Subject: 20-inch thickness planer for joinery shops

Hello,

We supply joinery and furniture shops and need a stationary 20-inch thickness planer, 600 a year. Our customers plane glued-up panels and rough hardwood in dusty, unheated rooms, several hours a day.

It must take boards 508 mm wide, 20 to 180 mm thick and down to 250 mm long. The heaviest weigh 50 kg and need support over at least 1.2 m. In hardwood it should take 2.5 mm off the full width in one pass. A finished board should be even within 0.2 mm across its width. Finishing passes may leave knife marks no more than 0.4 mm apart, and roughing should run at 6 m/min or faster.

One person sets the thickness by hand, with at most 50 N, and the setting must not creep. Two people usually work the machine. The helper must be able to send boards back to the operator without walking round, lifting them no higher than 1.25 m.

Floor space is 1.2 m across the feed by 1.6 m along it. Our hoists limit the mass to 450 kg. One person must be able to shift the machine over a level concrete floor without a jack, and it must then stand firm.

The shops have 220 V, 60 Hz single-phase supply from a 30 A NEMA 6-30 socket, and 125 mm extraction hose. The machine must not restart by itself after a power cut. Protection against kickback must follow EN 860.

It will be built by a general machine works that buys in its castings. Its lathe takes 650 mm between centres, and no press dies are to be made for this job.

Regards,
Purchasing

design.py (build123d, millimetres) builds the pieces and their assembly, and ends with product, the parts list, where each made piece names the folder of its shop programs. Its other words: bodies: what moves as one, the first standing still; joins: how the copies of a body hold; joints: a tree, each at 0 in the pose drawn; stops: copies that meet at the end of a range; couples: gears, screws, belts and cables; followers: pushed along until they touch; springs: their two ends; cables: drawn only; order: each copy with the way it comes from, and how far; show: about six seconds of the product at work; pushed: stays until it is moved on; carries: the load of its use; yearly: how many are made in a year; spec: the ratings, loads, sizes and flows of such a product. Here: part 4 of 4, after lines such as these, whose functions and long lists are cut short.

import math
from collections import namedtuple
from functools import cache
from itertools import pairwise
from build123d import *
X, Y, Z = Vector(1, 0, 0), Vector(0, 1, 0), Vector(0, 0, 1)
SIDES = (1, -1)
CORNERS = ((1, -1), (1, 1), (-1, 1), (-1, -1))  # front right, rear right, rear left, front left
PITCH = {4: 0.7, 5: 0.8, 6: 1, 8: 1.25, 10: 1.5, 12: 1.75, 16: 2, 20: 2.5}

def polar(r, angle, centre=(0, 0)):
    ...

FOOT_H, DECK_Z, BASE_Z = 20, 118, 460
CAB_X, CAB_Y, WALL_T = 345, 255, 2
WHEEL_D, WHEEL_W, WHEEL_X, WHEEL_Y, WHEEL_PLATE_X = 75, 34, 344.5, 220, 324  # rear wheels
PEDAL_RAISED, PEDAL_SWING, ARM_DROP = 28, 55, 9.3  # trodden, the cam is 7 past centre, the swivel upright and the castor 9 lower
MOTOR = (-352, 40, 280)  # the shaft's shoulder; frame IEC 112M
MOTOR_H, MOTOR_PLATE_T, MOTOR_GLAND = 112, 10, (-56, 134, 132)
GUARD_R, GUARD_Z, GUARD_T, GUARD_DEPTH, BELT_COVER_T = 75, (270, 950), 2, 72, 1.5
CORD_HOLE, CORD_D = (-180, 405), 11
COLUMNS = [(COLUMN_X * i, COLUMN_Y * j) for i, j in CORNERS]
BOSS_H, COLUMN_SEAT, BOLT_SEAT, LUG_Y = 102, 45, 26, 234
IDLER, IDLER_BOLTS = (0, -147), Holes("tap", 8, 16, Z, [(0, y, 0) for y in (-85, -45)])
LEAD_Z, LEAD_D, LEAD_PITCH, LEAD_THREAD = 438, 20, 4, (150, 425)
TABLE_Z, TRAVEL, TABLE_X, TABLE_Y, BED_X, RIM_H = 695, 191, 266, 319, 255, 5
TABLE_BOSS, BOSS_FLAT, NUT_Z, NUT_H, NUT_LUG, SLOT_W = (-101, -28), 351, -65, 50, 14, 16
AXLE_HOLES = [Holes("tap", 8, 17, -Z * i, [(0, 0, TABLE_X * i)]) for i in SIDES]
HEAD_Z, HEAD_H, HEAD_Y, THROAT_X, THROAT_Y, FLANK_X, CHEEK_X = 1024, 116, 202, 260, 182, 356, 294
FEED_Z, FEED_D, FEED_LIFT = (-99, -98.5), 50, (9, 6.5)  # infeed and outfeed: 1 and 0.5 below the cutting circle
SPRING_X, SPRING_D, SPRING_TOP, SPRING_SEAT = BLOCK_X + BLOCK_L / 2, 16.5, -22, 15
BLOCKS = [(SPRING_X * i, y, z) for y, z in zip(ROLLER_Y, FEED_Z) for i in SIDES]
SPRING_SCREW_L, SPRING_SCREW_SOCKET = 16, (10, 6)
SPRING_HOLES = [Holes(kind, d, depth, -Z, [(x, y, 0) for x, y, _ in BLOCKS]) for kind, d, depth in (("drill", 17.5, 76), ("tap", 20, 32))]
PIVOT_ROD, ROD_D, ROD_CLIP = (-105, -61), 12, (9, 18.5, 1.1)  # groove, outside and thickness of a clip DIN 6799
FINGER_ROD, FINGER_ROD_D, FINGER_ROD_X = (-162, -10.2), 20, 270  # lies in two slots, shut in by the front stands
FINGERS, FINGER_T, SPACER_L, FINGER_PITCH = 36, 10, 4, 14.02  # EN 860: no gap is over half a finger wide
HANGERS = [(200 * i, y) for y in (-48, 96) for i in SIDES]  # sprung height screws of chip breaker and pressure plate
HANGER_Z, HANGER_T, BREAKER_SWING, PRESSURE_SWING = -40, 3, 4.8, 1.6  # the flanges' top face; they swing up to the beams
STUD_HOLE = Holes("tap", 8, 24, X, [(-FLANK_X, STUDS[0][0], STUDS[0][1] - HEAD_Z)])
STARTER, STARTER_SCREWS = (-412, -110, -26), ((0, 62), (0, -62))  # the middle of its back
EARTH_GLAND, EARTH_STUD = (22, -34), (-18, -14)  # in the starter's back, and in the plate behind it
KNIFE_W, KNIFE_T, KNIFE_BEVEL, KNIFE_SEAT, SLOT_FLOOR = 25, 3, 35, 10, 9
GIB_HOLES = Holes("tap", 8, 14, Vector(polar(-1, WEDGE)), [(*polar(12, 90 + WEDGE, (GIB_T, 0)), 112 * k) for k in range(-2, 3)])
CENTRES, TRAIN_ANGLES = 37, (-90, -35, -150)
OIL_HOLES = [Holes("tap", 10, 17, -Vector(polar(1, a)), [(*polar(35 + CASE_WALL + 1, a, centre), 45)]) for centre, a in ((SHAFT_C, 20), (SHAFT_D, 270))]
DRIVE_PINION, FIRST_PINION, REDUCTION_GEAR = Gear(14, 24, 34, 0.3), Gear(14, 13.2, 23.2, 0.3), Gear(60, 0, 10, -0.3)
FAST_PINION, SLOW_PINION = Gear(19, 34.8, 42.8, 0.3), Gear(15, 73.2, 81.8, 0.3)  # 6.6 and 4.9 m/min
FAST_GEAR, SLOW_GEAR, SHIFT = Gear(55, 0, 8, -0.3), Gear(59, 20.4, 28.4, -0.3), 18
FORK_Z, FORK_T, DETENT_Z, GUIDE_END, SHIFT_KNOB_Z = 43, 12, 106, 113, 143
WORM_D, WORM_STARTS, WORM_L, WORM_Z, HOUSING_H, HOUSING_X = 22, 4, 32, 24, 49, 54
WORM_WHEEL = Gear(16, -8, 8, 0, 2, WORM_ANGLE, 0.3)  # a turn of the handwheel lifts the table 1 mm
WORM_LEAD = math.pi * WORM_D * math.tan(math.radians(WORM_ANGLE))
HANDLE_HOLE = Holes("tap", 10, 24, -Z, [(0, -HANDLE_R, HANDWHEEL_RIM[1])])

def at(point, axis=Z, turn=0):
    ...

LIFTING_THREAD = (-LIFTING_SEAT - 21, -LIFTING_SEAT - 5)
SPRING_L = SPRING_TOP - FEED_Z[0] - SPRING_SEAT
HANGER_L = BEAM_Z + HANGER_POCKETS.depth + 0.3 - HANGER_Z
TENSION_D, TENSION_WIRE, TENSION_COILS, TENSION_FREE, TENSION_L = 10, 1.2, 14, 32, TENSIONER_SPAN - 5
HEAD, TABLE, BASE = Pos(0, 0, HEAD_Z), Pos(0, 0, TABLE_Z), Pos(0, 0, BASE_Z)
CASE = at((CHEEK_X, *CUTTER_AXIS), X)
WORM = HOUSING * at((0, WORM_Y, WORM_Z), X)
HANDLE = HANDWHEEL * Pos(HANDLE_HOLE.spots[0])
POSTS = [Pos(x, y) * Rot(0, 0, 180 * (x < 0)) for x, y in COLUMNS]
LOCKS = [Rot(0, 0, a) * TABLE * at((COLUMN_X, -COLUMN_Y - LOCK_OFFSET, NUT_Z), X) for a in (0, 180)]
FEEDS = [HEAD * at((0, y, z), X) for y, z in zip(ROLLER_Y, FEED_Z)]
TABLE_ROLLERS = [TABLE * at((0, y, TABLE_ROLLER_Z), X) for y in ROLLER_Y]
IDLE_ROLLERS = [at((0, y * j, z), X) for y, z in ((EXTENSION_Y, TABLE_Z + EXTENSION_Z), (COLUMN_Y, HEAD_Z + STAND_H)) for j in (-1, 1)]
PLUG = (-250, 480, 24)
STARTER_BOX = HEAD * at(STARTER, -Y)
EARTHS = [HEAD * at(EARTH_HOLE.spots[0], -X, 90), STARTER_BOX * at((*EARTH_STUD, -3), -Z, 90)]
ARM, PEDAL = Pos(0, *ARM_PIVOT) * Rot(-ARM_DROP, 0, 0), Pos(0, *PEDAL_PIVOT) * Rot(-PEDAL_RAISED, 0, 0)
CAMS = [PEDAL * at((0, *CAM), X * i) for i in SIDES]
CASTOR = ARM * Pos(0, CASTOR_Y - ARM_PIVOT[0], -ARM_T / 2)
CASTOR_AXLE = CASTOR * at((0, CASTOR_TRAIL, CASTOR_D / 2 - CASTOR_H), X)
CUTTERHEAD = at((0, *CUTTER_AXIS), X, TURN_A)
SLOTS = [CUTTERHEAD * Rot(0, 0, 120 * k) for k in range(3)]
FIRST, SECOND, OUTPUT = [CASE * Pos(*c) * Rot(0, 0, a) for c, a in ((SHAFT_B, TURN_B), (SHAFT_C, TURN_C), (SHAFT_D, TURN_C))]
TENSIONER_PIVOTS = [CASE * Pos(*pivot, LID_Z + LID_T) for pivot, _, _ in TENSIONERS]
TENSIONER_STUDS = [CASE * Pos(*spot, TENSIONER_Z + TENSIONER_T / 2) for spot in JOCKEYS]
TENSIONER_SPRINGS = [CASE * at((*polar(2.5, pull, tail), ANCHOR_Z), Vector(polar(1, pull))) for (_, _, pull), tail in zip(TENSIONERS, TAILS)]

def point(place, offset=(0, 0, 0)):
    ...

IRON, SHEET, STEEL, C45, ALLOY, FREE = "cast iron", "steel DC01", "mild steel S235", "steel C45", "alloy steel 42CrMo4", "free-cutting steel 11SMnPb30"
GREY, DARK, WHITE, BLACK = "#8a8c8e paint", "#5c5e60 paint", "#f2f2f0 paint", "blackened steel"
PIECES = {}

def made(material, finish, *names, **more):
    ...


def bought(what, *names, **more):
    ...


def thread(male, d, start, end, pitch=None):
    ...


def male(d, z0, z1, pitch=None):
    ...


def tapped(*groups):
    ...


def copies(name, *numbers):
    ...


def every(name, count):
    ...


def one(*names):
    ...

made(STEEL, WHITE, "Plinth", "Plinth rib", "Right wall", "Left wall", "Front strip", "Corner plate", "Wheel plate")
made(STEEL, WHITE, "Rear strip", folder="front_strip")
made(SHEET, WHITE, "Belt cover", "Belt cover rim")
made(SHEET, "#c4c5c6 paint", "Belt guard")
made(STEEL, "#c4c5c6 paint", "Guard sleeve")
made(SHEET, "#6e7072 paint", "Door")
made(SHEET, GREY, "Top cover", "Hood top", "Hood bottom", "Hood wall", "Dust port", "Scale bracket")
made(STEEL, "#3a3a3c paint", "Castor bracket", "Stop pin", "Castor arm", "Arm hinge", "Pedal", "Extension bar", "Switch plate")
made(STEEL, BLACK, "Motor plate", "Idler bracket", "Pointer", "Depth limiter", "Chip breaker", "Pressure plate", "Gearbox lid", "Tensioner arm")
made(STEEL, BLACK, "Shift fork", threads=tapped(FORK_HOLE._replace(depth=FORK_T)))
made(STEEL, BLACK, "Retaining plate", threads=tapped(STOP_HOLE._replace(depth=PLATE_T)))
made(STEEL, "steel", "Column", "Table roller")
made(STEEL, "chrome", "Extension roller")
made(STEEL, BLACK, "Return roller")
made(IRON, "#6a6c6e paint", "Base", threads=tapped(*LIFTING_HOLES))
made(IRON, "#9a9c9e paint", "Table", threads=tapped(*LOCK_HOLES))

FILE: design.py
made(IRON, GREY, "Head", threads=tapped(STUD_HOLE, SPRING_HOLES[1]))
made(IRON, GREY, "Worm housing", "Roller stand")
made(IRON, DARK, "Gearbox", "Feed cover")
made(IRON, "cast iron", "Cutter pulley", "Motor pulley")

made(IRON, "chrome", "Handwheel", inside=DARK, threads=tapped(HANDLE_HOLE._replace(depth=12)))
made(C45, "steel", "Cutterhead", "Infeed roller", "Outfeed roller", "Locking bar")
made(C45, "steel", "Lead screw", "Driving screw", threads=[male(LEAD_D, *LEAD_THREAD, LEAD_PITCH)])
made(C45, BLACK, "Finger", "Finger rod")
made(ALLOY, BLACK, "Lifting bar", threads=[male(16, *LIFTING_THREAD)])
made(ALLOY, "steel", "Drive pinion", "First shaft", "Second shaft", "Output shaft", "Reduction gear", "Sliding gear", "Drive journal", "Worm")
made(FREE, BLACK, "Roller end", "Eccentric", "Rod", "Cam pin", "Collar", "Shift guide", "Short stud", "Long stud")
made(FREE, BLACK, "Roller axle", threads=tapped(*AXLE_HOLES))
made(FREE, BLACK, "Spring screw", threads=[male(20, -SPRING_SCREW_L, 0)])
made(ALLOY, BLACK, "Lock spindle", threads=[male(10, -22, 4)])
made(FREE, "zinc steel", "Cover stud", threads=[male(8, -24, -3), male(8, GUARD_DEPTH + 2.5, GUARD_DEPTH + 10)])
made(FREE, "steel", "Shift rod", threads=[male(8, FORK_Z, FORK_Z + FORK_T - 3), male(6, SHIFT_KNOB_Z + 2, SHIFT_KNOB_Z + 10)])
made("phosphor bronze", "bronze", "Bushing block", "Worm wheel")
made("phosphor bronze", "bronze", "Lead nut", threads=[thread(False, LEAD_D, (0, 0, -NUT_H / 2), (0, 0, NUT_H / 2), LEAD_PITCH)])
made("brass C360", "brass", "Lock wedge")
made("aluminium 5052-H32", "aluminium", "Scale")
made("spring steel", "spring steel", "Roller spring", "Hanger spring", "Tensioner spring")
made("rubber NBR", "#3c3c3c rubber", "Outfeed rubber")
made("cork", "cork", "Gasket")
made("bakelite", "black plastic", "Lock knob")
made("acetal (POM)", "black plastic", "Handle", "Roller bush", "Tensioner roller")
made("PC", "black plastic", "Chip deflector")

# Screws in turning shafts, deflector bolts, jack screws, set screws, shift rod and plunger go in with thread-locker, which has no join of its own
for what, names in {
    "ISO4017 M5x12": ["End bolt"], "ISO4017 M6x12": ["Hood bolt", "Switch plate bolt", "Feed bolt", "Deflector bolt"], "ISO4017 M8x10": ["Locking bolt"],
    "ISO4017 M8x20": ["Idler bolt", "Extension bolt", "Roller bolt"], "ISO4017 M10x20": ["Castor bolt", "Motor pulley bolt"], "ISO4017 M10x25": ["Motor bolt"],
    "ISO4017 M12x90": ["Adjuster"], "ISO4017 M8x70": ["Height screw"], "ISO4035 M12": ["Stem nut", "Adjuster lock nut"], "ISO7040 M8": ["Hanger nut"],
    "ISO4762 M5x10": ["Bracket screw", "Jack screw"], "ISO4762 M5x12": ["Starter screw", "Earth screw"], "ISO4762 M6x12": ["Bearing screw"], "ISO4762 M6x20": ["Nut screw"],
    "ISO4762 M6x55": ["Housing screw", "Feed cover screw"], "ISO4762 M8x16": ["Plate bolt"],
    "ISO4762 M8x20": ["Cutter bolt"], "ISO4762 M8x25": ["Gearbox screw"], "ISO4762 M10x90": ["Handle screw"], "ISO4762 M12x40": ["Base bolt"],
    "ISO7380 M4x8": ["Scale screw"], "ISO7380 M6x12": ["Door screw", "Cover screw"], "ISO7380 M6x16": ["Stand screw"], "ISO7380 M6x20": ["Lid screw"],
    "ISO10642 M6x20": ["Limiter screw"], "ISO4026 M6x10": ["Eccentric screw"], "ISO4026 M6x16": ["Stop screw"], "ISO4026 M10x10": ["Base set screw", "Oil plug"],
    "ISO4026 M10x12": ["Head set screw"], "ISO4032 M4": ["Scale nut"], "ISO4032 M6": ["Stop nut"], "ISO4032 M8": ["Stud nut", "Height lock nut"],
    "ISO4032 M10": ["Handle nut"], "ISO4032 M12": ["Adjuster nut"], "ISO7040 M10": ["Axle nut", "Pivot nut", "Castor nut"],
    "DIN1587 M8": ["Cover nut"], "CLINCH M6": ["Door nut", "Hood nut"], "DIN6799 9": ["E-clip", "Cam clip"], "shim ring 12 x 18 x 1, DIN 988": ["Cam shim"],
    "ISO7089 M5": ["Earth washer"], "ISO7089 M6": ["Deflector washer"], "ISO7089 M8": ["Tensioner washer"], "STUD M5x15": ["Earth stud"], "ISO7040 M5": ["Earth nut"],
    "large or penny washer ISO7093 M6, 18 x 1.6": ["Door washer", "Bearing washer"], "large or penny washer M5, 20 x 1.2": ["End washer"],
    "large or penny washer M6, 20 x 1.5": ["Feed washer"], "large washer M8, 34 x 3": ["Cutter washer"], "large washer M10, 40 x 3": ["Motor washer"],
    "spacer sleeve 8.4 x 16 x 11": ["Guard spacer"], "spacer sleeve 16.2 x 28 x 14": ["Sprocket spacer"], "spacer sleeve 10.5 x 16 x 8": ["Pedal spacer"],
    "spacer sleeve 10.2 x 16 x 16": ["Stud spacer"], "washer for pins DIN 1441, 21 x 32 x 4": ["Finger spacer", "End spacer"], "shim ring 20 x 28 x 1.5, DIN 988": ["Finger shim"],
    "grooved pin with neck DIN 1469 C 5 x 16": ["Tail pin"], "grooved pin with neck DIN 1469 C 5 x 25": ["Anchor pin"],
    "spring pin ISO8752 5 x 28": ["Sprocket pin"], "spring pin ISO8752 4 x 24": ["Pinion pin"], "hardened dowel pin 5 m6 x 16, steel, ISO 8734": ["Dowel"],
    "hardened dowel pin 6 m6 x 20, steel, ISO 8734": ["Bar dowel"],
    "parallel key DIN6885 A 3 x 3 x 10": ["First key", "Second key"], "parallel key DIN6885 A 4 x 4 x 10": ["Output key"],
    "parallel key DIN6885 A 4 x 4 x 16": ["Handwheel key"], "parallel key DIN6885 A 5 x 5 x 16": ["Wheel key"], "parallel key DIN6885 A 5 x 5 x 25": ["Feed key"],
    "parallel key DIN6885 A 5 x 5 x 45": ["Sliding key"], "parallel key DIN6885 A 5 x 5 x 12": ["Infeed key"], "parallel key DIN6885 A 8 x 7 x 63": ["Pulley key"],
    "sprocket 06B-1, 13 teeth, bore 15, cross-drilled": ["Lift sprocket"], "idler sprocket 06B-1, 13 teeth, bushed, bore 10": ["Idler"],
    "sprocket 06B-1, 13 teeth, bore 12, keyway 4": ["Output sprocket"], "sprocket 06B-1, 29 teeth, bore 16, keyway 5, 16 long": ["Feed sprocket"],
    "sprocket 06B-1, 29 teeth, bore 16, keyway 5, 14 long": ["Inner feed sprocket"],
    "roller chain 06B-1, simplex, 216 pitches": ["Lift chain"], "roller chain 06B-1, simplex, 44 pitches": ["Drive chain"], "roller chain 06B-1, simplex, 63 pitches with an offset link": ["Roller chain"],
}.items():
    bought(what, *names, material="steel", finish=BLACK)
for name, what in {
    "Screw": "6202-2RS, 15 x 35 x 11", "Roller": "6001-2RS, 12 x 28 x 8", "Worm": "6201-2RS, 12 x 32 x 10", "Cam": "6201-2RS, 12 x 32 x 10",
    "Left": "6206-2RS, 30 x 62 x 16", "Right": "6205-2RS, 25 x 52 x 15", "Output": "6002-2RS, 15 x 32 x 9",
}.items():
    bought(f"ball bearing {what}", f"{name} bearing inner", f"{name} bearing outer", material="bearing steel", finish="steel")
for name, length in (("Axle bolt", 65), ("Pivot bolt", 120)):
    bought(f"hexagon bolt with plain shank, ISO 4014, M10 x {length}", name, material="steel", finish=BLACK, threads=[male(10, -length, 26 - length)])
bought("HSS planer knife 510 x 25 x 3, edge 35 degrees, from a set of three matched by weight", "Knife", material="hardened high-speed steel", finish="hardened steel")
bought("bore circlip DIN 472 32 x 1.2, groove 33.7 x 1.3", "Circlip", material="spring steel", finish=BLACK, flexible=True)
bought("shaft circlip DIN 471 15 x 1, groove 14.3 x 1.1", "Output circlip", material="spring steel", finish=BLACK, flexible=True)
RUBBER = {"material": "rubber", "finish": "black rubber"}
MOTOR_NAME = "IEC foot motor 112M B3, 3.7 kW, 3450 rpm, 220 V 60 Hz"
STARTER_NAME = "enclosed magnetic starter 220 V 25 A, with overload relay, start and stop buttons, earth terminal and cord grips"
CASTOR_NAME, PLUNGER_NAME = "swivel castor 65 x 44, stem M12 x 15, 200 kg", "sprung ball detent screw M6 x 15, 7 to 14 N"
bought(MOTOR_NAME, "Motor", material="aluminium", finish=DARK, grams=28000)
bought(MOTOR_NAME, "Motor shaft", material=C45, finish="steel", threads=[thread(False, 10, (0, 0, -59.5), (0, 0, -35))])
bought(STARTER_NAME, "Starter", material="ABS V0", finish="#454647 plastic", grams=1100, threads=[thread(False, 5, (*spot, 0), (*spot, 12)) for spot in STARTER_SCREWS])
bought(STARTER_NAME, "Start button", "Stop button", material="ABS V0", finish="#8e9092 plastic", grams=8)
bought("mains plug NEMA 6-30P, 250 V 30 A, on a cord 3 x 4 mm2", "Plug", material="PVC", finish="black plastic", grams=150)  # its socket's 30 A breaker is the fuse
bought("bare ring terminal 4 mm2, M5", "Earth terminal", material="copper, tinned", finish="tin", grams=1.5)
bought(CASTOR_NAME, "Castor stem", material="steel", finish="zinc steel", threads=[male(12, 0, 15)])
bought(CASTOR_NAME, "Castor fork", material="steel", finish="zinc steel")
bought(CASTOR_NAME, "Castor wheel", material="polyurethane", finish="#3c3c3c plastic")
bought(PLUNGER_NAME, "Plunger", material="mild steel", finish=BLACK, threads=[male(6, 0, 15)])
bought(PLUNGER_NAME, "Plunger ball", material="hardened steel", finish="hardened steel")
bought("polyurethane wheel 75 x 34, bore 10, 200 kg", "Rear wheel", material="polyurethane", finish="#3c3c3c plastic")
bought("machine foot with stud 42 x 20, M12 x 16, 150 kg", "Foot", **RUBBER, threads=[male(12, FOOT_H, FOOT_H + 16)])
bought("rubber grommet for a 20 mm hole, 20 x 12, 2 mm panel", "Grommet", **RUBBER)
bought("pleated rubber bellows 65 x 86, 50 closed, 250 open", "Bellows", material="rubber", finish="#3c3c3c rubber")
bought("disc bellows 66 x 84, 30 closed, 230 open", "Lower bellows", **RUBBER, grams=60)
bought("V-belt SPZ 1600", "V-belt", **RUBBER, flexible=True)
bought("sintered bronze bush 8 x 12 x 10", "Bush", material="sintered bronze SINT-A50, oil-soaked", finish="bronze")
bought("shoulder screw 10 x 16, M8, ISO 7379, 12.9", "Idler screw", material="steel", finish=BLACK, threads=[male(8, -13, 0)])
bought("shoulder screw 8 x 8, M6, 12.9", "Tensioner screw", material="steel", finish=BLACK, threads=[male(6, -11, 0)])
bought("ball knob DIN 319 C25, M6, black", "Shift knob", material="phenolic plastic", finish="black plastic", threads=[thread(False, 6, (0, 0, 0), (0, 0, 11))])

LEADS = one("Driving screw") + every("Lead screw", 3)
TUBES = every("Extension roller", 2) + every("Return roller", 2)
TUBE_ENDS = every("Roller bush", 4) + every("Roller end", 4)
FEED_NAMES, HUNG = ("infeed", "outfeed"), ("chip breaker", "pressure plate")
BODIES = {
    "frame": one("Plinth"),
    "table": one("Table", "Pointer") + every("Lead nut", 4) + every("Nut screw", 8) + every("Eccentric", 4) + every("Eccentric screw", 4)
    + every("Roller bearing inner", 4) + every("Extension bar", 4) + every("Extension bolt", 8) + every("Bar dowel", 8) + every("Roller axle", 2) + every("Roller bolt", 4)
    + every("Lock wedge", 2),  # the wedges slide a few tenths
    "handwheel": one("Worm", "Worm bearing inner", "Collar", "Handwheel key", "Handwheel", "End washer", "End bolt", "Handle nut", "Handle screw"),
    "handle": one("Handle"),
    **{f"screw {k}": [LEADS[k - 1], f"Screw bearing inner-{k}", f"Lift sprocket-{k}", f"Sprocket pin-{k}"] + one("Worm wheel", "Wheel key") * (k == 1) for k in (1, 2, 3, 4)},
    "idler": one("Idler"),
    **{f"lock {k}": [f"Lock spindle-{k}", f"Lock knob-{k}"] for k in (1, 2)},
    **{f"table roller {k}": [f"Table roller-{k}"] + copies("Roller bearing outer", 2 * k - 1, 2 * k) for k in (1, 2)},
    **{f"idle roller {k}": [TUBES[k - 1]] + TUBE_ENDS[2 * k - 2:2 * k] for k in (1, 2, 3, 4)},
    "motor": one("Motor shaft", "Motor pulley", "Motor washer", "Motor pulley bolt"),
    "cutterhead": one("Cutterhead", "Left bearing inner", "Right bearing inner", "Drive pinion", "Pinion pin", "Pulley key", "Cutter pulley", "Cutter washer", "Cutter bolt")
    + every("Knife", 3) + every("Locking bar", 3) + every("Locking bolt", 15) + every("Jack screw", 6),
    "first shaft": one("First shaft", "Reduction gear", "First key"),
    "second shaft": one("Second shaft", "Second key") + ["Reduction gear-2"],
    "output shaft": one("Output shaft", "Sliding key", "Output key", "Output circlip", "Output bearing inner", "Output sprocket") + ["End washer-2", "End bolt-2"],
    "sliding gear": one("Sliding gear"),
    "shift": one("Shift rod", "Shift fork", "Shift knob"),
    "detent": one("Plunger ball"),
    "infeed blocks": copies("Bushing block", 1, 2),  # the two blocks of a roller can rise unequally
    "outfeed blocks": copies("Bushing block", 3, 4),
    "infeed": one("Infeed roller", "Drive journal", "Infeed key", "Feed washer", "Feed bolt", "Feed sprocket", "Sprocket spacer"),
    "outfeed": one("Outfeed roller", "Outfeed rubber", "Feed key", "Inner feed sprocket") + [f"{name}-2" for name in ("Drive journal", "Feed washer", "Feed bolt", "Feed sprocket")],
    "tensioner 1": one("Tensioner arm", "Tail pin", "Long stud", "Stud spacer"),
    "tensioner 2": ["Tensioner arm-2", "Tail pin-2", "Short stud-1"],
    **{f"tensioner roller {k}": [f"Tensioner roller-{k}"] for k in (1, 2)},
    "chip breaker": one("Chip breaker"),
    "pressure plate": one("Pressure plate"),
    "fingers": every("Finger", FINGERS),  # each swings on its own
    "pedal": one("Pedal", "Cam pin") + every("Cam clip", 2) + every("Cam bearing inner", 2) + every("Cam shim", 2),
    **{f"cam {k}": [f"Cam bearing outer-{k}"] for k in (1, 2)},
    "castor arm": one("Castor arm", "Arm hinge", "Castor stem", "Stem nut"),
    "castor": one("Castor fork"),
    "castor wheel": one("Castor wheel"),
    **{f"rear wheel {k}": [f"Rear wheel-{k}"] for k in (1, 2)},
}


def joint(body, place, axis, on="frame", kind="hinge", **more):
    return {"name": body, "type": kind, "on": on, "moves": body, "at": point(place), "axis": list(axis), **more}


def couple(follows, drive, between, **more):
    return {"follows": follows, "drive": drive, "between": between, **more}


def joins(kind, firsts, seconds):
    return [[a, b, kind] for k, a in enumerate(firsts) for b in [seconds[k * len(seconds) // len(firsts)]]]


def put(names, way=Z, travel=60, **more):
    """One step a copy."""
    return [{"put": [name], "from": list(way), "travel": travel, **more} for name in names]


def together(names, way, travel):
    return [{"put": names, "from": list(way), "travel": travel}]


def moved(names, *path):
    return [{"put": [name], "path": [list(move) for move in path]} for name in names]


def outward(names, travel, signs):
    """Each from its own side of the machine."""
    return [step for name, i in zip(names, signs) for step in put([name], X * i, travel)]


def bearing(name, k, way, travel=40):
    return together([f"{name} bearing inner-{k}", f"{name} bearing outer-{k}"], way, travel)


def group(name, steps, way, travel):
    return [{"group": name, "steps": steps}, {"put": ["@" + name], "from": list(way), "travel": travel}]


def wound(names):
    return [{"put": [name], "in_place": "wound"} for name in names]


def radial(place, way=X):
    return Vector(point(place, way)) - Vector(point(place))


def roller_steps(k):
    return put([TUBES[k - 1]]) + outward(TUBE_ENDS[2 * k - 2:2 * k], 30, SIDES) + put([f"Roller axle-{k}"] * (k < 3), X, 540)


POST_SIDES = [i for i, _ in CORNERS]
PAIRS = [i for i in POST_SIDES for _ in SIDES]
CABINET_STEPS = [
    *put(one("Plinth")), *put(every("Corner plate", 2), -Z), *put(every("Wheel plate", 2) + every("Plinth rib", 2), -Z, 110),
    *put(one("Right wall", "Left wall")), *put(every("Front strip", 2), -Y), *put(every("Rear strip", 2), Y), *put(copies("Corner plate", 3, 4, 5, 6)),
    *put(every("Door nut", 4), Y, 10), *put(copies("Door nut", 5, 6, 7, 8), -Y, 10), *put(one("Grommet"), -X, 10), *put(every("Foot", 2), -Z, 30),
    *put(every("Rear wheel", 2), -Z, 80), *outward(every("Axle bolt", 2), 70, SIDES), *outward(every("Axle nut", 2), 25, (-1, 1)),
    *group("bracket", put(one("Castor bracket")) + put(one("Stop pin"), X, 100), -Y, 60), *put(every("Castor bolt", 4), -Y, 90), *put(every("Castor nut", 4), Y, 20),
    *group("castor arm", put(one("Castor arm")) + put(one("Arm hinge"), Y, 20), -Y, 100), *put(one("Pivot bolt"), X, 130),
    *together(one("Castor stem", "Castor fork", "Castor wheel"), radial(CASTOR, -Z), 50), *put(one("Stem nut"), radial(CASTOR, Z), 25),
    *group("pedal", [*put(one("Pedal")), *put(every("Cam shim", 2), -Z), *bearing("Cam", 1, -Z), *bearing("Cam", 2, -Z), *put(one("Cam pin"), X, 80),
                     *put(every("Cam clip", 2), radial(CAMS[0], -X), 40)], Z, 80),
    *put(every("Pedal spacer", 2), Z, 80), *put(["Pivot bolt-2"], X, 130), *put(every("Pivot nut", 2), -X, 30),
    *put(every("Adjuster", 4), -Z, 100), *put(every("Adjuster lock nut", 8), Z, 100), *put(one("Motor plate"), Z, 320), *put(every("Adjuster nut", 4), Z, 40),
    {"put": one("Motor", "Motor shaft"), "path": [[0, 0, 1], [90, 0, 0], [0, 0, 320]]},
    *[step for k, j in enumerate(SIDES * 2, 1) for step in moved([f"Motor bolt-{k}"], (0, 0, 28), (0, -35 * j, 0), (0, 0, 290))],
]
BASE_STEPS = [
    *put(one("Base")),
    *[step for k, i in enumerate(POST_SIDES, 1) for step in [
        *bearing("Screw", k, Z, 80), *put([f"Column-{k}"], Z, 70), *put([f"Base set screw-{k}"], X * i, 20),
        {"group": f"screw {k}", "steps": put([LEADS[k - 1]]) + put([f"Lead nut-{k}"], Z, 480)}, *moved([f"@screw {k}"], (0, 0, 70), (-8.5 * i, 0, 0), (0, 0, 540)),
        *put([f"Lift sprocket-{k}"], -Z, 30), *put([f"Sprocket pin-{k}"], X * i, 40)]],
    *put(one("Idler bracket"), -Z, 20), *put(every("Idler bolt", 2), -Z, 30), *put(one("Idler"), -Z, 20), *put(one("Idler screw"), -Z, 40), *wound(one("Lift chain")),
]
TABLE_STEPS = [
    *put(one("Table")),
    *[step for k in (1, 2) for step in group(f"table roller {k}", put([f"Table roller-{k}"]) + bearing("Roller", 2 * k - 1, X) + bearing("Roller", 2 * k, -X), Z, 50)],
    *outward(every("Eccentric", 4), 70, SIDES * 2), *put(every("Eccentric screw", 4), Z, 20),
]
CUTTER_STEPS = [
    *put(one("Cutterhead")), *put(one("Drive pinion"), X, 30), *put(one("Pinion pin"), radial(CUTTERHEAD, Y), 30),
    *[step for k, place in enumerate(SLOTS, 1) for step in [
        {"group": f"locking bar {k}", "steps": put([f"Locking bar-{k}"]) + put(every("Locking bolt", 5 * k)[-5:], radial(place, -GIB_HOLES.along), 15)},
        *moved([f"@locking bar {k}"], radial(place) * (0.1 - KNIFE_T), radial(place, Y) * 35),
        *put(copies("Jack screw", 2 * k - 1, 2 * k) + [f"Knife-{k}"], radial(place, Y), 45)]],
    *bearing("Right", 1, X, 70),
]
GEAR_STEPS = [
    *put(one("Second shaft")), *put(one("Second key"), radial(SECOND), 10), *put(["Reduction gear-2"], -X, 25),
    *group("first shaft", put(one("First shaft")) + put(one("First key"), radial(FIRST), 10) + put(one("Reduction gear"), X, 70), Vector(0, *polar(-1, TRAIN_ANGLES[1])), 50),
    *group("output shaft", put(one("Output shaft")) + put(one("Sliding key"), radial(OUTPUT), 10) + put(one("Sliding gear", "Output circlip"), X, 80), radial(OUTPUT), 50),
    *group("shifter", put(one("Shift fork")) + put(one("Shift rod"), X, 20), -Y, 50),
]

HEAD_STEPS = [
    *put(one("Head")), *put(one("Depth limiter"), -Z, 20), *put(every("Limiter screw", 2), -Z, 25),
    {"group": "fingers", "steps": put([name for k in range(1, FINGERS + 2) for name in [f"Finger spacer-{k}", f"Finger-{k}"]][:-1], Z, 40)
     + put(every("End spacer", 2) + every("Finger shim", 2), Z, 40) + put(one("Finger rod"), X, 545)},
    *put(["@fingers"], Z, 130, turn={"at": point(HEAD, (0, *FINGER_ROD)), "axis": list(X), "angle": 5}),
    *[step for k in (1, 2, 3, 4) for step in group(f"height screw {k}", put([f"Height screw-{k}", f"Height lock nut-{k}"], -Z, 70), Z, 60)],
    *put(every("Hanger spring", 4) + one("Chip breaker", "Pressure plate"), -Z, 120),
    *put(one("Rod"), X, 620), *put(every("E-clip", 2), Y, 15), *put(every("Hanger nut", 4), -Z, 20),
    *group("cutterhead", CUTTER_STEPS, X, 680), *bearing("Left", 1, -X, 90), *put(every("Bearing washer", 2), -X, 10), *put(every("Bearing screw", 2), -X, 20),
    *moved(one("Pulley key"), radial(CUTTERHEAD) * 6, (-80, 0, 0)),
    *[step for k, name in enumerate(FEED_NAMES, 1) for step in group(name, [
        *put([f"{name.title()} roller-1"]), *[{"put": one("Outfeed rubber"), "in_place": "poured"}] * (k == 2),  # moulded on, like the lock knobs
        *put([f"Drive journal-{k}"], X, 50),
        *outward(copies("Bushing block", 2 * k - 1, 2 * k), 170, SIDES)], -Z, 70)],
    *put(every("Retaining plate", 4), -Z, 20), *put(every("Plate bolt", 8), -Z, 20), *put(every("Stop screw", 4), -Z, 20), *put(every("Stop nut", 4), -Z, 15),
    *put(every("Roller spring", 4), Z, 90), *put(every("Spring screw", 4), Z, 30),
    *group("gearbox", put(one("Gearbox")) + put(every("Bush", 3), X, 90) + [step for k, h in enumerate(OIL_HOLES, 1) for step in put([f"Oil plug-{k}"], radial(CASE, -h.along), 20)], X, 70),
    *put(every("Gearbox screw", 4), X, 110), *group("gears", GEAR_STEPS, X, 100), *put(every("Dowel", 2) + one("Gasket"), X, 80),
    *group("lid", [*put(one("Gearbox lid")), *put(copies("Bush", 4, 5), -X, 20), *bearing("Output", 1, -X), *put(one("Shift guide") + every("Anchor pin", 2), X, 30)], X, 90),
    *put(every("Lid screw", 5), X, 25), *together(one("Plunger", "Plunger ball"), Z, 20),
    *put(one("Output key"), radial(OUTPUT), 10), *put(one("Sprocket spacer"), X, 35), *put(one("Infeed key", "Feed key"), Y, 10),
    *[step for k, names in enumerate((["Stud spacer-1", "Tensioner roller-1", "Long stud-1"], ["Tensioner roller-2", "Short stud-1"]), 1)
      for step in group(f"tensioner {k}", put([f"Tensioner arm-{k}", f"Tail pin-{k}", *names], X, 40), X, 45)],
    *put(every("Tensioner washer", 2) + every("Tensioner screw", 2) + every("Tensioner spring", 2), X, 35),
    *put(one("Output sprocket", "Inner feed sprocket") + every("Feed sprocket", 2) + every("Feed washer", 2) + every("Feed bolt", 2) + ["End washer-2", "End bolt-2"], X, 35),
    *wound(one("Drive chain", "Roller chain")), *put(one("Feed cover") + every("Feed cover screw", 2) + one("Shift knob"), X, 65),
]
ORDER = [
    *CABINET_STEPS, *group("base", BASE_STEPS, Z, 40), *put(every("Base bolt", 4), Z, 35), *put(every("Lower bellows", 4), Z, 520),
    *group("table", TABLE_STEPS, Z, 490), *put(one("Pointer"), X, 20), *outward(every("Nut screw", 8), 25, PAIRS), *outward(every("Lock wedge", 2), 40, SIDES),
    *[step for k, i in enumerate(SIDES, 1) for step in group(f"lock {k}", put([f"Lock spindle-{k}"]) + put([f"Lock knob-{k}"], X * i, 20), X * i, 60)],
    *put(every("Bellows", 4), Z, 410), *group("head", HEAD_STEPS, Z, 290), *outward(every("Head set screw", 8), 20, PAIRS),
    *put(one("Wheel key"), X, 10), *put(one("Worm wheel", "Worm housing") + every("Housing screw", 3), Z, 60),
    *put(one("Worm"), X, 85, lead=WORM_LEAD, at=point(WORM)), *bearing("Worm", 1, X, 95), *put(one("Circlip", "Collar"), X, 85), *put(one("Handwheel key"), Y, 10),
    *put(one("Handwheel", "End washer", "End bolt"), X, 70), *put(one("Handle nut", "Handle", "Handle screw"), X, 95),
    *put(one("Chip deflector") + every("Deflector washer", 3) + every("Deflector bolt", 3), Z, 60),
    *group("hood", put(one("Hood bottom", "Hood wall", "Hood top")) + put(one("Dust port"), Y) + put(every("Hood nut", 2), -Z, 8), Y, 110),
    *put(every("Hood bolt", 2) + one("Top cover") + every("Cover screw", 4), Z, 40),
    *put(["Roller stand-1"], Z, 20), *group("return roller 1", roller_steps(3), -X, 30), *group("return roller 2", roller_steps(4), -X, 30),
    *put(copies("Roller stand", 2, 3), -X, 30), *put(every("Stand screw", 6), Z, 20),
    *put(one("Guard spacer"), -X, 20), *group("belt guard", put(one("Belt guard")) + put(one("Guard sleeve"), X), -X, 70),
    *put(every("Cover stud", 2), -X, 70), *moved(one("Stud nut"), (15, 0, 0), (0, -150, 0), (130, 0, -40), (0, -200, 0)),
    *put(one("Cutter pulley", "Cutter washer", "Cutter bolt", "Motor pulley", "Motor washer", "Motor pulley bolt"), -X, 80), *wound(every("V-belt", 3)),
    *group("belt cover", put(one("Belt cover")) + put(every("Belt cover rim", 2), X), -X, 80), *put(every("Cover nut", 2), -X, 15),
    *group("switch plate", put(one("Switch plate")) + put(one("Earth stud"), -Y, 20), -X, 20), *put(every("Switch plate bolt", 2), -X, 20),
    *together(one("Starter", "Start button", "Stop button"), -Y, 30), *put(every("Starter screw", 2), Y, 15),
    *put(one("Earth terminal", "Earth washer", "Earth screw"), -X, 15), *put(["Earth terminal-2", "Earth washer-2", "Earth nut-1"], Y, 15),
    *put(one("Plug"), Z, 60), *put(one("Scale bracket") + every("Bracket screw", 2), X, 15), *moved(one("Scale"), (0, -0.5, 0), (20, 0, 0)), *put(every("Scale screw", 2), -Y, 10), *put(every("Scale nut", 2), Y, 6),
    *put(one("Door") + every("Door washer", 4) + every("Door screw", 4), -Y, 15), *put(["Door-2"] + every("Door washer", 8)[4:] + every("Door screw", 8)[4:], Y, 15),
    *put(copies("Lifting bar", 1, 2), Y, 80), *put(copies("Lifting bar", 3, 4), -Y, 80),
    *put(copies("Extension bar", 1, 2) + every("Extension bolt", 4), X, 22), *group("extension roller 1", roller_steps(1), -X, 20), *group("extension roller 2", roller_steps(2), -X, 20),
    *put(copies("Extension bar", 3, 4) + copies("Extension bolt", 5, 6, 7, 8), -X, 22), *outward(every("Roller bolt", 4), 22, (1, 1, -1, -1)),
    *outward(every("Bar dowel", 8), 25, PAIRS),
]
CORD_GRIPS = [point(STARTER_BOX, (22, -92, z)) for z in (55, 20)]

product = {
    "name": "20-inch thickness planer",
    "yearly": 600,
    "pieces": PIECES,
    "bodies": BODIES,
    "joins": [
        *joins("weld", one("Right wall", "Left wall", "Front strip", "Rear strip") + every("Corner plate", 2) + every("Wheel plate", 2) + every("Plinth rib", 2), one("Plinth")),  # MIG
        *joins("weld", every("Front strip", 2) + every("Rear strip", 2) + copies("Corner plate", 3, 4), one("Right wall")),
        *joins("weld", every("Front strip", 2) + every("Rear strip", 2) + copies("Corner plate", 5, 6), one("Left wall")),
        *joins("weld", one("Hood top", "Hood bottom", "Dust port"), one("Hood wall")), *joins("weld", every("Belt cover rim", 2), one("Belt cover")),
        ["Stop pin-1", "Castor bracket-1", "weld"], ["Arm hinge-1", "Castor arm-1", "weld"], ["Guard sleeve-1", "Belt guard-1", "weld"],
        *joins("press", every("Door nut", 8), one("Right wall", "Left wall", "Left wall", "Right wall")), *joins("press", every("Hood nut", 2), one("Hood top")),
        ["Earth stud-1", "Switch plate-1", "press"], *joins("press", every("Tail pin", 2), every("Tensioner arm", 2)), *joins("press", one("Long stud", "Short stud"), every("Tensioner arm", 2)),
        *joins("press", every("Screw bearing outer", 4), one("Base")), *joins("press", every("Screw bearing inner", 4), LEADS), *joins("press", every("Sprocket pin", 4), LEADS),
        *joins("press", every("Roller bearing outer", 4), every("Table roller", 2)), *joins("press", TUBE_ENDS, TUBES),
        *joins("press", every("Bar dowel", 8), one("Table")), *joins("press", every("Bar dowel", 8), every("Extension bar", 4)),
        *joins("press", one("Left bearing inner", "Right bearing inner", "Pinion pin"), one("Cutterhead")),
        *joins("press", one("Worm bearing inner", "Output bearing inner"), one("Worm", "Output shaft")),
        *joins("press", every("Drive journal", 2), one("Infeed roller", "Outfeed roller")), *joins("press", every("Reduction gear", 2), one("First shaft", "Second shaft")),
        *joins("press", every("Bush", 3) + every("Dowel", 2), one("Gearbox")),
        *joins("press", copies("Bush", 4, 5) + every("Anchor pin", 2) + one("Output bearing outer", "Shift guide"), one("Gearbox lid")),
        *joins("overmould", one("Outfeed rubber") + every("Lock knob", 2), one("Outfeed roller") + every("Lock spindle", 2)),
    ],
    "joints": [
        joint("handwheel", WORM, -X, range=[0, TRAVEL * 360], after={"lock 1": 180, "lock 2": 180}),
        joint("handle", HANDLE, X, "handwheel"),
        *[joint(f"screw {k}", post * BASE, -Z) for k, post in enumerate(POSTS, 1)],
        joint("idler", BASE * Pos(*IDLER), Z),
        joint("table", POSTS[0] * TABLE, Z, kind="slide", range=[0, TRAVEL]),
        *[joint(f"lock {k}", place, X * i, "table", "screw", pitch=PITCH[10], range=[0, 16 * 360], comes_out=True) for k, place, i in zip((1, 2), LOCKS, SIDES)],
        *[joint(f"table roller {k}", place, X, "table") for k, place in enumerate(TABLE_ROLLERS, 1)],
        *[joint(f"idle roller {k}", place, X, "table" if k < 3 else "frame") for k, place in enumerate(IDLE_ROLLERS, 1)],
        joint("motor", Pos(MOTOR), -X), joint("cutterhead", CUTTERHEAD, -X),
        joint("first shaft", FIRST, X), joint("second shaft", SECOND, -X), joint("output shaft", OUTPUT, X),
        joint("sliding gear", OUTPUT, X, kind="turn-slide", range={"slide": [0, SHIFT]}),
        joint("shift", CASE, X, kind="slide", range=[0, SHIFT], holds_by=one("Plunger ball", "Shift rod")),
        joint("detent", CASE * Pos(0, 0, DETENT_Z), Z, kind="slide", range=[0, 1]),
        *[joint(f"{name} blocks", place, Z, kind="slide", range=[0, lift], holds_by="load") for name, place, lift in zip(FEED_NAMES, FEEDS, FEED_LIFT)],
        *[joint(name, place, X, f"{name} blocks") for name, place in zip(FEED_NAMES, FEEDS)],
        *[joint(f"tensioner {k}", place, X, range=[-3, 15]) for k, place in enumerate(TENSIONER_PIVOTS, 1)],
        *[joint(f"tensioner roller {k}", place, X, f"tensioner {k}") for k, place in enumerate(TENSIONER_STUDS, 1)],
        *[joint(name, HEAD * Pos(0, *PIVOT_ROD), X, range=[0, swing]) for name, swing in zip(HUNG, (BREAKER_SWING, PRESSURE_SWING))],
        joint("fingers", HEAD * Pos(0, *FINGER_ROD), X, range=[0, 24], holds_by="load"),
        joint("pedal", PEDAL, X, range=[0, PEDAL_SWING], holds_by=one("Cam bearing outer", "Castor arm")),
        *[joint(f"cam {k}", place, X, "pedal") for k, place in enumerate(CAMS, 1)],
        joint("castor arm", ARM, X, range=[0, ARM_DROP + 0.5], holds_by="load"),
        joint("castor", CASTOR, radial(CASTOR, Z), "castor arm"), joint("castor wheel", CASTOR_AXLE, X, "castor"),
        *[joint(f"rear wheel {k}", Pos(WHEEL_X * i, WHEEL_Y, WHEEL_D / 2), X) for k, i in enumerate(SIDES, 1)],
    ],
    "stops": [
        *[{"joint": "table", "at": end, "between": one("Lead nut", "Column")} for end in (0, TRAVEL)],
        *[{"joint": f"lock {k}", "at": 0, "between": [f"Lock spindle-{k}", f"Lock wedge-{k}"]} for k in (1, 2)],
        {"joint": "shift", "at": SHIFT, "between": one("Shift fork", "Shift guide")},
        {"joint": "sliding gear.slide", "at": 0, "between": one("Sliding gear", "Output shaft")},
        *[{"joint": f"{name} blocks", "at": 0, "between": [f"Bushing block-{k}", f"Stop screw-{k}"]} for name, k in zip(FEED_NAMES, (1, 3))],
        *[{"joint": name, "at": 0, "between": [f"{name.capitalize()}-1", f"Hanger nut-{k}"]} for name, k in zip(HUNG, (1, 3))],
        {"joint": "fingers", "at": 0, "between": one("Finger", "Head")},
        *[{"joint": "pedal", "at": end, "between": one("Pedal", "Stop pin")} for end in (0, PEDAL_SWING)],
    ],
    "couples": [
        couple("screw 1", "handwheel", one("Worm wheel", "Worm"), ratio=WORM_STARTS / WORM_WHEEL.teeth),
        *[couple(f"screw {k}", "screw 1", [f"Lift sprocket-{k}", "Lift sprocket-1"], belt="Lift chain-1", ratio=1) for k in (2, 3, 4)],
        couple("idler", "screw 1", one("Idler", "Lift sprocket"), belt="Lift chain-1", crossed=True),
        *[couple("table", f"screw {k}", [f"Lead nut-{k}", LEADS[k - 1]], ratio=LEAD_PITCH / 360) for k in (1, 2, 3, 4)],
        couple("cutterhead", "motor", one("Cutter pulley", "Motor pulley"), belt="V-belt-1"),
        couple("first shaft", "cutterhead", one("Reduction gear", "Drive pinion"), ratio=DRIVE_PINION.teeth / REDUCTION_GEAR.teeth),
        couple("second shaft", "first shaft", ["Reduction gear-2", "First shaft-1"], ratio=FIRST_PINION.teeth / REDUCTION_GEAR.teeth),
        couple("sliding gear.turn", "second shaft", one("Sliding gear", "Second shaft"), ratio=FAST_PINION.teeth / FAST_GEAR.teeth),  # fast feed; shifted, it is free, then 15 to 59
        couple("output shaft", "sliding gear.turn", one("Sliding key", "Sliding gear"), ratio=1),
        couple("outfeed", "output shaft", one("Inner feed sprocket", "Output sprocket"), belt="Drive chain-1"),
        couple("infeed", "outfeed", every("Feed sprocket", 2), belt="Roller chain-1"),
    ],
    "followers": [
        {"joint": "sliding gear.slide", "between": one("Sliding gear", "Shift fork"), "pushed": True},
        {"joint": "detent", "between": one("Plunger ball", "Shift rod"), "toward": -1},
        {"joint": "castor arm", "between": one("Castor arm", "Cam bearing outer"), "pushed": True},
        *[{"joint": f"tensioner {k}", "between": [f"Tensioner roller-{k}", name], "toward": -1} for k, name in enumerate(one("Roller chain", "Drive chain"), 1)],
    ],

    "springs": [
        *[{"copy": f"Roller spring-{k + 1}", "from": [f"{FEED_NAMES[k // 2]} blocks", [x, y, HEAD_Z + z + SPRING_SEAT]], "to": ["frame", [x, y, HEAD_Z + z + SPRING_SEAT + SPRING_L]]}
          for k, (x, y, z) in enumerate(BLOCKS)],
        *[{"copy": f"Hanger spring-{k + 1}", "from": [HUNG[k // 2], [*spot, HEAD_Z + HANGER_Z]], "to": ["frame", [*spot, HEAD_Z + HANGER_Z + HANGER_L]]} for k, spot in enumerate(HANGERS)],
        *[{"copy": f"Tensioner spring-{k}", "from": [f"tensioner {k}", point(place)], "to": ["frame", point(place, Z * TENSION_L)]} for k, place in enumerate(TENSIONER_SPRINGS, 1)],
        *[{"copy": f"Bellows-{k}", "from": ["table", [*c, TABLE_Z + TABLE_BOSS[1]]], "to": ["frame", [*c, HEAD_Z - HEAD_H]]} for k, c in enumerate(COLUMNS, 1)],
        *[{"copy": f"Lower bellows-{k}", "from": ["frame", [*c, BASE_Z + BOSS_H]], "to": ["table", [*c, TABLE_Z + TABLE_BOSS[0]]]} for k, c in enumerate(COLUMNS, 1)],
    ],
    "cables": [  # motor cord and mains cord, each with two lives and an earth, and the earth wires of head and switch plate
        {"d": CORD_D, "finish": "black rubber", "through": [
            ["frame", CORD_GRIPS[0], [0, 0, -1]], ["frame", [-395, -185, 520], [0, 0, -1]], ["frame", [-CAB_X, *CORD_HOLE], [1, 0, 0]], ["frame", point(at(MOTOR, X), Vector(MOTOR_GLAND) - X * 16), [0, 1, 0]]]},
        {"d": CORD_D, "finish": "black rubber", "through": [
            ["frame", CORD_GRIPS[1], [0, 0, -1]], ["frame", [-372, -70, 780], [0, 0, -1]], ["frame", [-385, -70, 120], [0, 0, -1]], ["frame", [-385, 250, 8], [0, 1, 0]], ["frame", list(PLUG), [0, 1, 0]]]},
        *[{"d": 4, "finish": "green rubber", "through": [
            ["frame", point(STARTER_BOX, (EARTH_GLAND[0] + 2.1 * i, EARTH_GLAND[1], -14)), [0, 1, 0]], ["frame", point(place, (15.75, 0, 2.4)), [0, 0, 1]]]} for place, i in zip(EARTHS, SIDES)],
    ],
    "order": ORDER,
    "show": [
        {"move": {"lock 1": 180, "lock 2": 180}, "seconds": 0.5},
        {"move": {"handwheel": 120 * 360}, "seconds": 2.5},
        {"move": {"lock 1": 0, "lock 2": 0}, "seconds": 0.5},
        {"move": {"motor": 7200, "fingers": 14, "infeed blocks": 3, "outfeed blocks": 0.5, "chip breaker": 2.2, "pressure plate": 0.07}, "seconds": 3, "steady": True},
    ],
    "carries": [{"on": ["Table-1"], "newtons": 1500}],
    "spec": {"volts": 220, "watts": 3700, "grams": 377000, "loads": [{"joint": "output shaft", "newton_metres": 10}],  # at which the feed rollers slip
             "work": [{"drive": "handwheel", "by": "hand", "out": "table", "travel": TRAVEL, "newtons": 1500},
                      {"drive": "pedal", "by": "foot", "out": "castor arm", "travel": ARM_DROP, "newtons": 130000}]},  # the machine's nose on a wheel that trails outward
}
